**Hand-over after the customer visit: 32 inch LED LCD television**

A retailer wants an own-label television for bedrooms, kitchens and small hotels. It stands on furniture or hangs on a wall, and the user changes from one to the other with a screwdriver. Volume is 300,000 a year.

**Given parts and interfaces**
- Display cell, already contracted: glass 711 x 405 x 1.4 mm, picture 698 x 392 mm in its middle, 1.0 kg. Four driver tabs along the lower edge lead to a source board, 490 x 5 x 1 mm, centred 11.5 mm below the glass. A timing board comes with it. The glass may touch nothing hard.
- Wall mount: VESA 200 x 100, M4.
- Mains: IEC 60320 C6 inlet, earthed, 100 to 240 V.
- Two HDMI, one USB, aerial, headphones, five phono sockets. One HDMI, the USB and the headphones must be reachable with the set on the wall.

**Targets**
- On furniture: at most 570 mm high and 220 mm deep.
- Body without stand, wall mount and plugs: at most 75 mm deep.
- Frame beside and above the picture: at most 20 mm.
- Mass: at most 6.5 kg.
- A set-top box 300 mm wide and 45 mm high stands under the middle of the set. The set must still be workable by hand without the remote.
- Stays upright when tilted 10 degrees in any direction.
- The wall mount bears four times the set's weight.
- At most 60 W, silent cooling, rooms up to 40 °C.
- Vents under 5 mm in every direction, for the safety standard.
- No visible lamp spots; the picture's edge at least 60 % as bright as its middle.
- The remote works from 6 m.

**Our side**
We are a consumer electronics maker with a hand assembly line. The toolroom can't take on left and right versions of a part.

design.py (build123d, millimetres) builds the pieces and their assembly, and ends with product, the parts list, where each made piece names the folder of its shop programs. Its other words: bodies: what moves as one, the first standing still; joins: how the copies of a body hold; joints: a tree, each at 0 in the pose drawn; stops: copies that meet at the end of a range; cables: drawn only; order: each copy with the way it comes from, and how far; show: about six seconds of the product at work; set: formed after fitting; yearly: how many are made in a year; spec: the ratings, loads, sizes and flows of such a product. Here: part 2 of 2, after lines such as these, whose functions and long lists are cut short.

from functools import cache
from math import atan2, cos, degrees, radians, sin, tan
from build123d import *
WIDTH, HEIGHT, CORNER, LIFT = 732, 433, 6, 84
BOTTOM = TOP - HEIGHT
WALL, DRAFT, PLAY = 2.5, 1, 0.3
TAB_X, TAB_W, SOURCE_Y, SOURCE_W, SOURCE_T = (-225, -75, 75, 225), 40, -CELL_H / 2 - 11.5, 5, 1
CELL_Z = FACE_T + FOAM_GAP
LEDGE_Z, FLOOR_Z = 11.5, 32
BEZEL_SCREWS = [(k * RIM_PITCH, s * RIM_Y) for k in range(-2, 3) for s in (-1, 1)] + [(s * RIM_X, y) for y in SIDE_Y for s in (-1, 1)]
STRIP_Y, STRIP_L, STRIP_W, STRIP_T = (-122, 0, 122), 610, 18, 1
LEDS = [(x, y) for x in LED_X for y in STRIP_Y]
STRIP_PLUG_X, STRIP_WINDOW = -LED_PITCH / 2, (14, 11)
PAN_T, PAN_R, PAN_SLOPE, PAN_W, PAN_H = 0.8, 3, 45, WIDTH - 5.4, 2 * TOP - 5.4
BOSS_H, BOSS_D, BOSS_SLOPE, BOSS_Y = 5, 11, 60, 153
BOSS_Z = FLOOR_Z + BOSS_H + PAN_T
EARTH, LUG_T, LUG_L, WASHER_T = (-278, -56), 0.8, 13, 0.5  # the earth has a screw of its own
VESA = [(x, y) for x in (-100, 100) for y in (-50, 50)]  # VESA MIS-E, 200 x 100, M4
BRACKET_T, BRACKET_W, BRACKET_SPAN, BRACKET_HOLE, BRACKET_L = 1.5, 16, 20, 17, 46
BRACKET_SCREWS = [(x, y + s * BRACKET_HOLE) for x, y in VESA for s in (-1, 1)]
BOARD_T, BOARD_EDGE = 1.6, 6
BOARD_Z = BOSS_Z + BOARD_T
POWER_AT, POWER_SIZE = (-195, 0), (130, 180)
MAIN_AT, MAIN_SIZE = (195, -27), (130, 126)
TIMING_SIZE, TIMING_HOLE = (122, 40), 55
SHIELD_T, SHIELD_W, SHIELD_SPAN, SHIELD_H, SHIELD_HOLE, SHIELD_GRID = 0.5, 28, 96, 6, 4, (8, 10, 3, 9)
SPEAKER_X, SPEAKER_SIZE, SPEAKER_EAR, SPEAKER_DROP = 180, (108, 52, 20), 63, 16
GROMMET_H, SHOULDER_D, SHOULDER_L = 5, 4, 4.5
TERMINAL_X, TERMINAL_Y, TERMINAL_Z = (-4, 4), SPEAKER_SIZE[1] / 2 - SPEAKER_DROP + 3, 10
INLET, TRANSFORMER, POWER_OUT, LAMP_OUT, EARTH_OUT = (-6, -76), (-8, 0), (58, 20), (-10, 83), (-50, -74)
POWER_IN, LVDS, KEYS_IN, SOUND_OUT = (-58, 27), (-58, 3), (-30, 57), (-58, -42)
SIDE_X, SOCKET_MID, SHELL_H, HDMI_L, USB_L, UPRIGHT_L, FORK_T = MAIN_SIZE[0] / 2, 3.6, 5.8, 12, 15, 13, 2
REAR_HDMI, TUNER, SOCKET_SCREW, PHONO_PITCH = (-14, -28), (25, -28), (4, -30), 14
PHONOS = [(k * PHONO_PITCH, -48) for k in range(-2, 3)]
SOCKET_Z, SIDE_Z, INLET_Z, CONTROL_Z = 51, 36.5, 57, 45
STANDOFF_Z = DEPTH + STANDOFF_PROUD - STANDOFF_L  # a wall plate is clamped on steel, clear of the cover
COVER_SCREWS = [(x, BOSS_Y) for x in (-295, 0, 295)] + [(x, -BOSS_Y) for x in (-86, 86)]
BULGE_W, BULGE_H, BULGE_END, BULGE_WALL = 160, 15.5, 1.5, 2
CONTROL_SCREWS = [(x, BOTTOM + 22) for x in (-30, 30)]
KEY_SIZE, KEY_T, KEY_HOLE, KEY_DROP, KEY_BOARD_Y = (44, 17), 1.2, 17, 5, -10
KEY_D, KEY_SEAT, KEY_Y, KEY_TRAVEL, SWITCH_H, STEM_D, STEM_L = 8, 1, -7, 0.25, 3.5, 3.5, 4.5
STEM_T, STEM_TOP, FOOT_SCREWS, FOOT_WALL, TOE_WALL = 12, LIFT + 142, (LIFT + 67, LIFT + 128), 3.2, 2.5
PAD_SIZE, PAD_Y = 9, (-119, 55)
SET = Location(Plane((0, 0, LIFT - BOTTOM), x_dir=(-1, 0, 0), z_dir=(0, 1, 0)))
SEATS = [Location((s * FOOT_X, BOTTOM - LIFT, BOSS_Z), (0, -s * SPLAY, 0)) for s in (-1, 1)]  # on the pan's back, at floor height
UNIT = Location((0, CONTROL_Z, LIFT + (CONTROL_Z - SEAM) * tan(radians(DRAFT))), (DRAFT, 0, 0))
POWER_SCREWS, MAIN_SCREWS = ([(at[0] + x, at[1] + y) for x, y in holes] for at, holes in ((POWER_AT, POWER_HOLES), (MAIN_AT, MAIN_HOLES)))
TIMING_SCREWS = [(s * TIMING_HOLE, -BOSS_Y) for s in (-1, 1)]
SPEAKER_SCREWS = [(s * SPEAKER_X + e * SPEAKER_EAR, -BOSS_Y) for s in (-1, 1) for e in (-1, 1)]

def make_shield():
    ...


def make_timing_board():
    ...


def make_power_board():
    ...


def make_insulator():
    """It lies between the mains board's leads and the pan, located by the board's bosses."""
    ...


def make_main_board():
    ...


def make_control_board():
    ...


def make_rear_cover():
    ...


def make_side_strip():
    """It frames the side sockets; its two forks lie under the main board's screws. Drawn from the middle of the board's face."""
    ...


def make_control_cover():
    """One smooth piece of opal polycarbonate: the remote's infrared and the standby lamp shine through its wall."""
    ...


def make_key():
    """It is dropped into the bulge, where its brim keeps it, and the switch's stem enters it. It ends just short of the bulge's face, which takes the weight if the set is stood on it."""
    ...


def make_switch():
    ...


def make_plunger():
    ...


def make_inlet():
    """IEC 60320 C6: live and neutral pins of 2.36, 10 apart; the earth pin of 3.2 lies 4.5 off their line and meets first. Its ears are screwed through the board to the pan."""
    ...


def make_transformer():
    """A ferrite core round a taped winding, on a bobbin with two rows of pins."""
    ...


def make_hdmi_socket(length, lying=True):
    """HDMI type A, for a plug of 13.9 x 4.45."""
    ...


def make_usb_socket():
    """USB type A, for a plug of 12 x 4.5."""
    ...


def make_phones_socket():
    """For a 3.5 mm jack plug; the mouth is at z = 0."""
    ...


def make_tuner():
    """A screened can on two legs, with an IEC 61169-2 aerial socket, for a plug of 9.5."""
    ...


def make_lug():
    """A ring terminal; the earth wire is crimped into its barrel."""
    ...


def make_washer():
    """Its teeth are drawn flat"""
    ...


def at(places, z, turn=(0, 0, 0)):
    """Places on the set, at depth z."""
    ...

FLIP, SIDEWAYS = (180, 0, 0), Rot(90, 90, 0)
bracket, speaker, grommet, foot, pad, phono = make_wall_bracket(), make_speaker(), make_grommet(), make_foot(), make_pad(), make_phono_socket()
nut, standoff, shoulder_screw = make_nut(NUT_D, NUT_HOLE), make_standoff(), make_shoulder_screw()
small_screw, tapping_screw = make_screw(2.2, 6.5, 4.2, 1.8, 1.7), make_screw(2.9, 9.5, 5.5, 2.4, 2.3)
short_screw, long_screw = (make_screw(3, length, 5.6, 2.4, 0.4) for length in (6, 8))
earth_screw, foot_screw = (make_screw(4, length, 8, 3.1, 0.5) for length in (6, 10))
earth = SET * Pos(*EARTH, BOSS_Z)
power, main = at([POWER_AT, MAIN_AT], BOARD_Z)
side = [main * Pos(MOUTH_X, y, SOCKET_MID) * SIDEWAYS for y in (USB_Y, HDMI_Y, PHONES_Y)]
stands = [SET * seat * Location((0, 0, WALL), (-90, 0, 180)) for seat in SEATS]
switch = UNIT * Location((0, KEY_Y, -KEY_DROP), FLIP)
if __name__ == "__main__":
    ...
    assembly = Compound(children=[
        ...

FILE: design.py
        *[place * bracket for place in at(VESA, BOSS_Z)],  # Wall bracket
        *[place * standoff for place in at(VESA, STANDOFF_Z)],  # Standoff
        *[place * short_screw for place in at(BRACKET_SCREWS, BOSS_Z + BRACKET_T)],  # Bracket screw

        SET * Pos(0, -BOSS_Y, BOSS_Z) * make_timing_board(),  # Timing board-1
        SET * Location((0, -BOSS_Y, BOARD_Z), (0, 0, 90)) * make_shield(),  # Shield-1
        *[place * short_screw for place in at(TIMING_SCREWS, BOARD_Z + SHIELD_T)],  # Shield screw
        SET * Pos(*POWER_AT, FLOOR_Z + STRIP_T + PAN_T) * make_insulator(),  # Insulating sheet-1
        power * Pos(0, 0, -BOARD_T) * make_power_board(),  # Power board-1
        power * Pos(INLET) * make_inlet(),  # Mains inlet-1
        power * Pos(TRANSFORMER) * make_transformer(),  # Transformer-1
        main * Pos(0, 0, -BOARD_T) * make_main_board(),  # Main board-1
        side[0] * make_usb_socket(),  # USB socket-1
        side[1] * make_hdmi_socket(HDMI_L),  # Side HDMI socket-1
        side[2] * make_phones_socket(),  # Headphone socket-1
        main * Pos(*REAR_HDMI, UPRIGHT_L) * make_hdmi_socket(UPRIGHT_L, lying=False),  # Rear HDMI socket-1
        *[main * Pos(place) * phono for place in PHONOS],  # Phono socket
        main * Pos(TUNER) * make_tuner(),  # Tuner-1
        main * make_side_strip(),  # Side strip-1
        *[place * short_screw for place in at(POWER_SCREWS[:4] + MAIN_SCREWS[:3], BOARD_Z)],  # Board screw
        *[place * long_screw for place in at(POWER_SCREWS[4:], BOARD_Z + FORK_T)],  # Inlet screw
        *[place * long_screw for place in at(MAIN_SCREWS[3:], BOARD_Z + FORK_T)],  # Strip screw
        earth * make_lug(),  # Earth lug-1
        earth * Pos(0, 0, LUG_T) * make_washer(),  # Earth washer-1
        earth * Pos(0, 0, LUG_T + WASHER_T) * earth_screw,  # Earth screw-1
        *[place * speaker for place in at([(-SPEAKER_X, -BOSS_Y), (SPEAKER_X, -BOSS_Y)], BOSS_Z)],  # Speaker
        *[place * grommet for place in at(SPEAKER_SCREWS, BOSS_Z)],  # Grommet
        *[place * shoulder_screw for place in at(SPEAKER_SCREWS, BOSS_Z + SHOULDER_L)],  # Speaker screw
        SET * make_rear_cover(),  # Rear cover-1
        *[place * short_screw for place in at(COVER_SCREWS, BOSS_Z + WALL)],  # Cover screw
        UNIT * make_control_cover(),  # Control cover-1
        UNIT * Location((0, KEY_BOARD_Y, KEY_T - KEY_DROP), FLIP) * make_control_board(),  # Control board-1
        switch * make_switch(),  # Key switch-1
        switch * Pos(0, 0, SWITCH_H) * make_plunger(),  # Switch plunger-1
        switch * Pos(0, 0, SWITCH_H + STEM_L) * make_key(),  # Key-1
        *[UNIT * Pos(x, KEY_BOARD_Y, KEY_T - KEY_DROP) * small_screw for x in (-KEY_HOLE, KEY_HOLE)],  # Control board screw
        *[place * tapping_screw for place in at(CONTROL_SCREWS, CONTROL_Z + BULGE_WALL)],  # Control cover screw
        *[stand * foot for stand in stands],  # Foot
        *[stand * Pos(0, y) * pad for stand in stands for y in PAD_Y],  # Pad
        *[SET * seat * Pos(0, y, WALL + FOOT_WALL) * foot_screw for seat in SEATS for y in FOOT_SCREWS],  # Foot screw
    ])

FRONT, BACK, BELOW = [0, -1, 0], [0, 1, 0], [0, 0, -1]
HEELWARD = [list(Plane(SET * seat).z_dir) for seat in SEATS]
UNIT_UP = list(Plane(UNIT).z_dir)
SOCKETS = ["USB socket-1", "Side HDMI socket-1", "Headphone socket-1", "Rear HDMI socket-1", "Tuner-1", *[f"Phono socket-{k + 1}" for k in range(len(PHONOS))]]


def copies(name, last, first=1):
    return [f"{name}-{k}" for k in range(first, last + 1)]


def put(names, way=BACK, travel=60):
    return {"put": [names] if isinstance(names, str) else names, "from": way, "travel": travel}


def group(name, first, *steps):
    return {"group": name, "steps": [{"put": [first]}, *steps]}


def made(folder, material, finish, **more):
    return {"folder": folder, "material": material, "finish": finish, **more}


def bought(name, material, finish, grams, **more):
    return {"bought": name, "material": material, "finish": finish, "grams": grams, **more}


def thread(d, pitch, start, end, male=False):
    return [{"male": male, "d": d, "pitch": pitch, "from": [0, 0, start], "to": [0, 0, end]}]


def lead(d, colour, *points):
    """A cable through points of the set."""
    points = [(SET * Pos(point)).position for point in points]
    ways = [(b - a).normalized() for a, b in zip(points[:1] + points, points[1:] + points[-1:])]
    return {"d": d, "finish": f"{colour} plastic", "through": [["set", list(point), list(way)] for point, way in zip(points, ways)]}


def plug(board, place, dx=0, dy=0):
    """The foot of a lead in an upright plug on a board, and the point over it where it turns."""
    return [(board[0] + place[0] + dx, board[1] + place[1] + dy, BOARD_Z + z) for z in (1, 12)]


def strip_plug(k, pole):
    """Pole 1 is the plug's pin 1, the strip's anode; pole -1 is its cathode."""
    return [(STRIP_PLUG_X - pole, STRIP_Y[k], FLOOR_Z + z) for z in (STRIP_T + 0.5, 11)]


def speaker_lead(side, k):
    x, y = side * SPEAKER_X + TERMINAL_X[k], TERMINAL_Y - BOSS_Y
    return lead(1.4, ("red", "black")[k], *plug(MAIN_AT, SOUND_OUT, dy=2.5 * (k - side - 0.5)), (124 - 2 * k + 2 * side, -100, 52), (x - 12 * side, y + 24 - 2 * k, 50), (x, y + 8, BOSS_Z + TERMINAL_Z), (x, y, BOSS_Z + TERMINAL_Z))


WHITE, STEEL = "#f2f2f2 plastic", "galvanised steel DX51D"
product = {
    "name": "LED LCD television, 32 inch",
    "yearly": 300000,
    "pieces": {
        "Bezel": made("bezel", "PC-ABS V0", WHITE),
        "Rear cover": made("rear_cover", "ABS V0", WHITE),
        "Control cover": made("control_cover", "PC V0", "#f2f2f2 translucent plastic"),
        "Foot": made("foot", "PBT-GF30", WHITE),
        "Pad": made("pad", "rubber", "light grey rubber"),
        "Rear pan": made("rear_pan", STEEL, "zinc steel"),
        "Wall bracket": made("wall_bracket", STEEL, "zinc steel"),
        "Shield": made("shield", STEEL, "zinc steel"),
        "Guide frame": made("guide_frame", "PC", "black plastic"),
        "Long foam strip": made("long_foam", "foam", "dark grey foam"),
        "Short foam strip": made("short_foam", "foam", "dark grey foam"),
        "Setting block": made("setting_block", "rubber EPDM", "black rubber"),
        "Clamp pad": made("clamp_pad", "foam", "dark grey foam"),
        "Diffuser film": made("film", "PET", "#d9dadd translucent plastic"),
        "Prism film": made("film", "PET", "clear"),
        "Diffuser plate": made("diffuser", "PS", "white translucent plastic"),
        "Reflector": made("reflector", "PET", "white plastic"),
        "Support pin": made("support_pin", "PC", "white plastic"),
        "Lens": made("lens", "acrylic", "clear"),
        "LED strip": made("led_strip", "FR4", "white"),
        "Power board": made("power_board", "FR4", "yellow"),
        "Main board": made("main_board", "FR4", "green"),
        "Control board": made("control_board", "FR4", "green"),
        "Side strip": made("side_strip", "ABS V0", "black plastic"),
        "Insulating sheet": made("insulator", "PC V0", "black plastic"),

        "Key": made("key", "ABS", WHITE),
        "LCD cell": bought("32 inch LCD open cell, 1366 x 768, with polarisers, 3D retarder and drivers", "glass", "clear", 1020),
        "Timing board": bought("timing board 12 V 3 W, sold with the cell", "FR4", "green", 22),
        "Speaker": bought("boxed speaker 8 ohm 5 W", "ABS", "black plastic", 95),
        "Grommet": bought("rubber grommet 4 x 6 x 9", "rubber", "black rubber", 0.3),
        "Mains inlet": bought("IEC 60320 C6 inlet 250 V 2.5 A, with screw ears", "PBT-GF30 V0", "black plastic", 7),
        "Transformer": bought("flyback transformer 60 W, 490 uH 2.4 A, 120 V reflected, for 12 V, 24 V and 14 V bias", "PBT-GF30 V0", "yellow plastic", 45),
        "USB socket": bought("USB type A socket, right angle", "steel DC01", "nickel", 2),
        "Side HDMI socket": bought("HDMI type A socket, right angle", "steel DC01", "nickel", 2),
        "Rear HDMI socket": bought("HDMI type A socket, upright", "steel DC01", "nickel", 2),
        "Headphone socket": bought("3.5 mm stereo jack socket", "PBT-GF30", "black plastic", 1),
        "Phono socket": bought("phono socket, upright", "brass C260", "nickel", 2),
        "Tuner": bought("DVB-T and analogue tuner module 3.3 V", "steel DC01", "nickel", 14),
        "Key switch": bought("tactile switch 6 x 6 x 8", "PA6", "black plastic", 0.3),
        "Switch plunger": bought("tactile switch 6 x 6 x 8", "PA6", "black plastic", 0.1),
        **{name: bought("press-in nut M4, 8 x 4, for 0.8 mm sheet", "steel C45", "zinc steel", 1.2, threads=thread(4, 0.7, PAN_T, -4)) for name in ("Foot nut", "Earth nut")},
        "Standoff": {"bought": "STANDOFF M4x6"},
        "Earth lug": bought("crimp ring terminal M4 for 0.75 mm2 earth wire", "copper", "nickel", 0.6),
        "Earth washer": bought("serrated lock washer DIN 6798 A 4.3", "spring steel", "zinc steel", 0.1),
        "Earth screw": {"bought": "ISO7045 M4x6"},
        "Foot screw": {"bought": "ISO7045 M4x10"},
        "Speaker screw": bought("shoulder screw M3, shoulder 4 x 4.5, with locking patch", "bolt steel 23MnB4", "zinc steel", 1.4, threads=thread(3, 0.5, -SHOULDER_L, -SHOULDER_L - 4, True)),
        **{name: {"bought": "ISO7045 M3x8"} for name in ("Strip screw", "Inlet screw")},
        "Control cover screw": {"bought": "TAPPING 2.9x9.5"},
        **{name: {"bought": "TAPPING 2.2x6.5"} for name in ("Bezel screw", "Control board screw")},
        **{name: {"bought": "ISO7045 M3x6"} for name in ("Bracket screw", "Shield screw", "Board screw", "Cover screw")},
    },
    "bodies": {"set": [], "key": ["Key-1", "Switch plunger-1"]},  # the key is drawn against the stem; at rest it hangs 0.25 lower, on its brim
    "joins": [
        *[[name, "Rear pan-1", "press"] for name in (*copies("Foot nut", 4), "Earth nut-1")],
        *[[f"Standoff-{k}", f"Wall bracket-{k}", "press"] for k in range(1, 5)],
        # Strips, reflector and insulating sheet are taped on, and foam and pads are self-adhesive; the adhesive is drawn without thickness
        *[[name, "Rear pan-1", "glue"] for name in (*copies("LED strip", 3), "Reflector-1", "Insulating sheet-1")],
        *[[name, f"LED strip-{k % 3 + 1}", "glue"] for k, name in enumerate(copies("Lens", len(LEDS)))],
        *[[name, "Rear pan-1", "snap"] for name in (*copies("Support pin", 4), "Guide frame-1", "Rear cover-1")],
        *[[name, "Guide frame-1", "glue"] for name in copies("Setting block", 4) + copies("Clamp pad", 4)],
        *[[f"{size} foam strip-{k}", "Guide frame-1", "glue"] for size in ("Long", "Short") for k in (1, 2)],
        *[[f"{size} foam strip-{k}", "Bezel-1", "glue"] for size in ("Long", "Short") for k in (3, 4)],
        *[[name, "Main board-1", "solder"] for name in SOCKETS],
        *[[name, "Power board-1", "solder"] for name in ("Mains inlet-1", "Transformer-1")],
        ["Key switch-1", "Control board-1", "solder"],
        *[[name, f"Foot-{k // 2 + 1}", "glue"] for k, name in enumerate(copies("Pad", 4))],
    ],
    "joints": [{"name": "key", "type": "slide", "on": "set", "moves": "key", "at": list((UNIT * Pos(0, KEY_Y, -KEY_DROP)).position), "axis": UNIT_UP, "range": [0, KEY_TRAVEL]}],
    "stops": [{"joint": "key", "at": KEY_TRAVEL, "between": ["Switch plunger-1", "Key switch-1"]}],
    "cables": [  # the leads' plugs, and the tape that holds them down, are not drawn
        # Earth wire, from the inlet's earth track to its own screw in the pan
        lead(2.2, "green", *plug(POWER_AT, EARTH_OUT), (EARTH[0] + 12, EARTH[1] - 28, 43), *[(EARTH[0], EARTH[1] - LUG_L - d, BOSS_Z + 1.6) for d in (6, -2)]),
        # Supply harness, 18 ways in three bundles; video cable, 30 ways in two; two flat cables to the source board, drawn round
        *[lead(3, colour, *plug(POWER_AT, POWER_OUT, dy=s), (-100, s, 55), (100, s, 55), *plug(MAIN_AT, POWER_IN, dy=s)[::-1]) for colour, s in (("red", -5), ("black", 0), ("yellow", 5))],
        *[lead(2.5, "white", *[(MAIN_AT[0] + LVDS[0] - d, MAIN_AT[1] + LVDS[1] + s, BOARD_Z + 1.3) for d in (2, 12)], (118 - s, -50, 45), (114, s - 84, 47), (40, s - 105, 45), (-s, -122, 42), (-s, TIMING_SIZE[1] / 2 - BOSS_Y - 1, BOARD_Z + 1)) for s in (-2, 2)],
        *[lead(1.5, "white", (x, 1 - TIMING_SIZE[1] / 2 - BOSS_Y, BOARD_Z + 1), (x, -186, 36), (x, -212, 21), (x, SOURCE_Y, 13), (x, SOURCE_Y, CELL_Z + 1)) for x in (-16, 16)],
        # Control lead, 10 ways in two bundles
        *[lead(2, colour, *plug(MAIN_AT, KEYS_IN, dy=s), (120, 16 + s, 58), (76 - s, 8, 50), (68 - s, -110, 56), (-s, -150, 53), (-s, -170, 51), (-s, -179, 41), (-s, -200, 38),
               (-s, BOTTOM + 2.4 - KEY_DROP, CONTROL_Z + KEY_Y)) for colour, s in (("red", -1.5), ("black", 1.5))],
        *[speaker_lead(side, k) for side in (-1, 1) for k in (0, 1)],
        # The three LED strips in series
        lead(1.4, "red", *plug(POWER_AT, LAMP_OUT, dx=-1.25), (-110, 100, 46), *strip_plug(2, 1)[::-1]),
        lead(1.4, "white", *strip_plug(2, -1), (STRIP_PLUG_X, 60, 40), *strip_plug(1, 1)[::-1]),
        lead(1.4, "white", *strip_plug(1, -1), (STRIP_PLUG_X, -60, 40), *strip_plug(0, 1)[::-1]),
        lead(1.4, "black", *strip_plug(0, -1), (-76, -70, 46), (-76, 70, 46), (-110, 88, 50), *plug(POWER_AT, LAMP_OUT, dx=1.25)[::-1]),
    ],
    "order": [
        {"put": ["Rear pan-1"]},
        *[put(copies("Foot nut", 2 * k + 2, 2 * k + 1), [-v for v in way]) for k, way in enumerate(HEELWARD)],
        put("Earth nut-1", FRONT),
        *[step for k in (1, 2, 3) for step in (group(f"strip {k}", f"LED strip-{k}", put(copies("Lens", len(LEDS))[k - 1::3], FRONT)), put(f"@strip {k}", FRONT))],
        put("Reflector-1", FRONT), put(copies("Support pin", 4), FRONT),
        # The sheets are laid in the guide frame, face down, and frame and pan are snapped together: the backlight is then a closed unit
        group("sheets", "Guide frame-1", put("Diffuser film-1"), put("Prism film-1"), put("Diffuser plate-1")), put("@sheets", FRONT),
        put(copies("Setting block", 4) + copies("Clamp pad", 4), FRONT),
        put(copies("Long foam strip", 2), FRONT), put(copies("Short foam strip", 2), FRONT), put("LCD cell-1", FRONT),
        group("bezel", "Bezel-1", put(copies("Long foam strip", 4, 3)), put(copies("Short foam strip", 4, 3))),
        put("@bezel", FRONT), put(copies("Bezel screw", len(BEZEL_SCREWS))),
        *[step for k in range(1, 5) for step in (group(f"bracket {k}", f"Wall bracket-{k}", put(f"Standoff-{k}", FRONT)), put(f"@bracket {k}"))],
        put(copies("Bracket screw", 8)),
        put("Timing board-1"), put("Shield-1"), put(copies("Shield screw", 2)), put("Insulating sheet-1"),
        group("power", "Power board-1", put(["Mains inlet-1", "Transformer-1"])), put("@power"),
        group("main", "Main board-1", put(SOCKETS), put("Side strip-1", [-1, 0, 0])), put("@main"),
        put(copies("Board screw", 7)), put(copies("Inlet screw", 2)), put(copies("Strip screw", 2)), put("Earth lug-1"), put("Earth washer-1"), put("Earth screw-1"),
        *[step for k in (1, 2) for step in (group(f"speaker {k}", f"Speaker-{k}", put(copies("Grommet", 2 * k, 2 * k - 1))), put(f"@speaker {k}"))],
        put(copies("Speaker screw", 4)),
        put("Rear cover-1", BACK, 90), put(copies("Cover screw", len(COVER_SCREWS))),
        group("key board", "Control board-1", put(["Key switch-1", "Switch plunger-1"], [-v for v in UNIT_UP])),
        group("control", "Control cover-1", put("Key-1", UNIT_UP), put("@key board", UNIT_UP), put(copies("Control board screw", 2), UNIT_UP)),
        put("@control"), put(copies("Control cover screw", 2)),
        *[step for k, way in enumerate(HEELWARD, 1) for step in (
            group(f"foot {k}", f"Foot-{k}", put(copies("Pad", 2 * k, 2 * k - 1), BELOW)), put(f"@foot {k}", way, 240), put(copies("Foot screw", 2 * k, 2 * k - 1), way))],
    ],
    "show": [{"move": {"key": KEY_TRAVEL}, "seconds": 0.7}, {"move": {"key": 0}, "seconds": 0.5}, {"light": True, "seconds": 4.5}],
    "spec": {"size": [WIDTH, None, HEIGHT + LIFT], "grams": 5900, "volts": 230, "watts": 50,
             "mates": [["Rear cover-1", "VESA 200x100"]],  # the cover has the holes, the standoffs in them the threads
             "loads": [{"on": "Wall bracket-1", "newtons": 60, "way": BELOW}]},  # each bracket's share of four times the weight
}
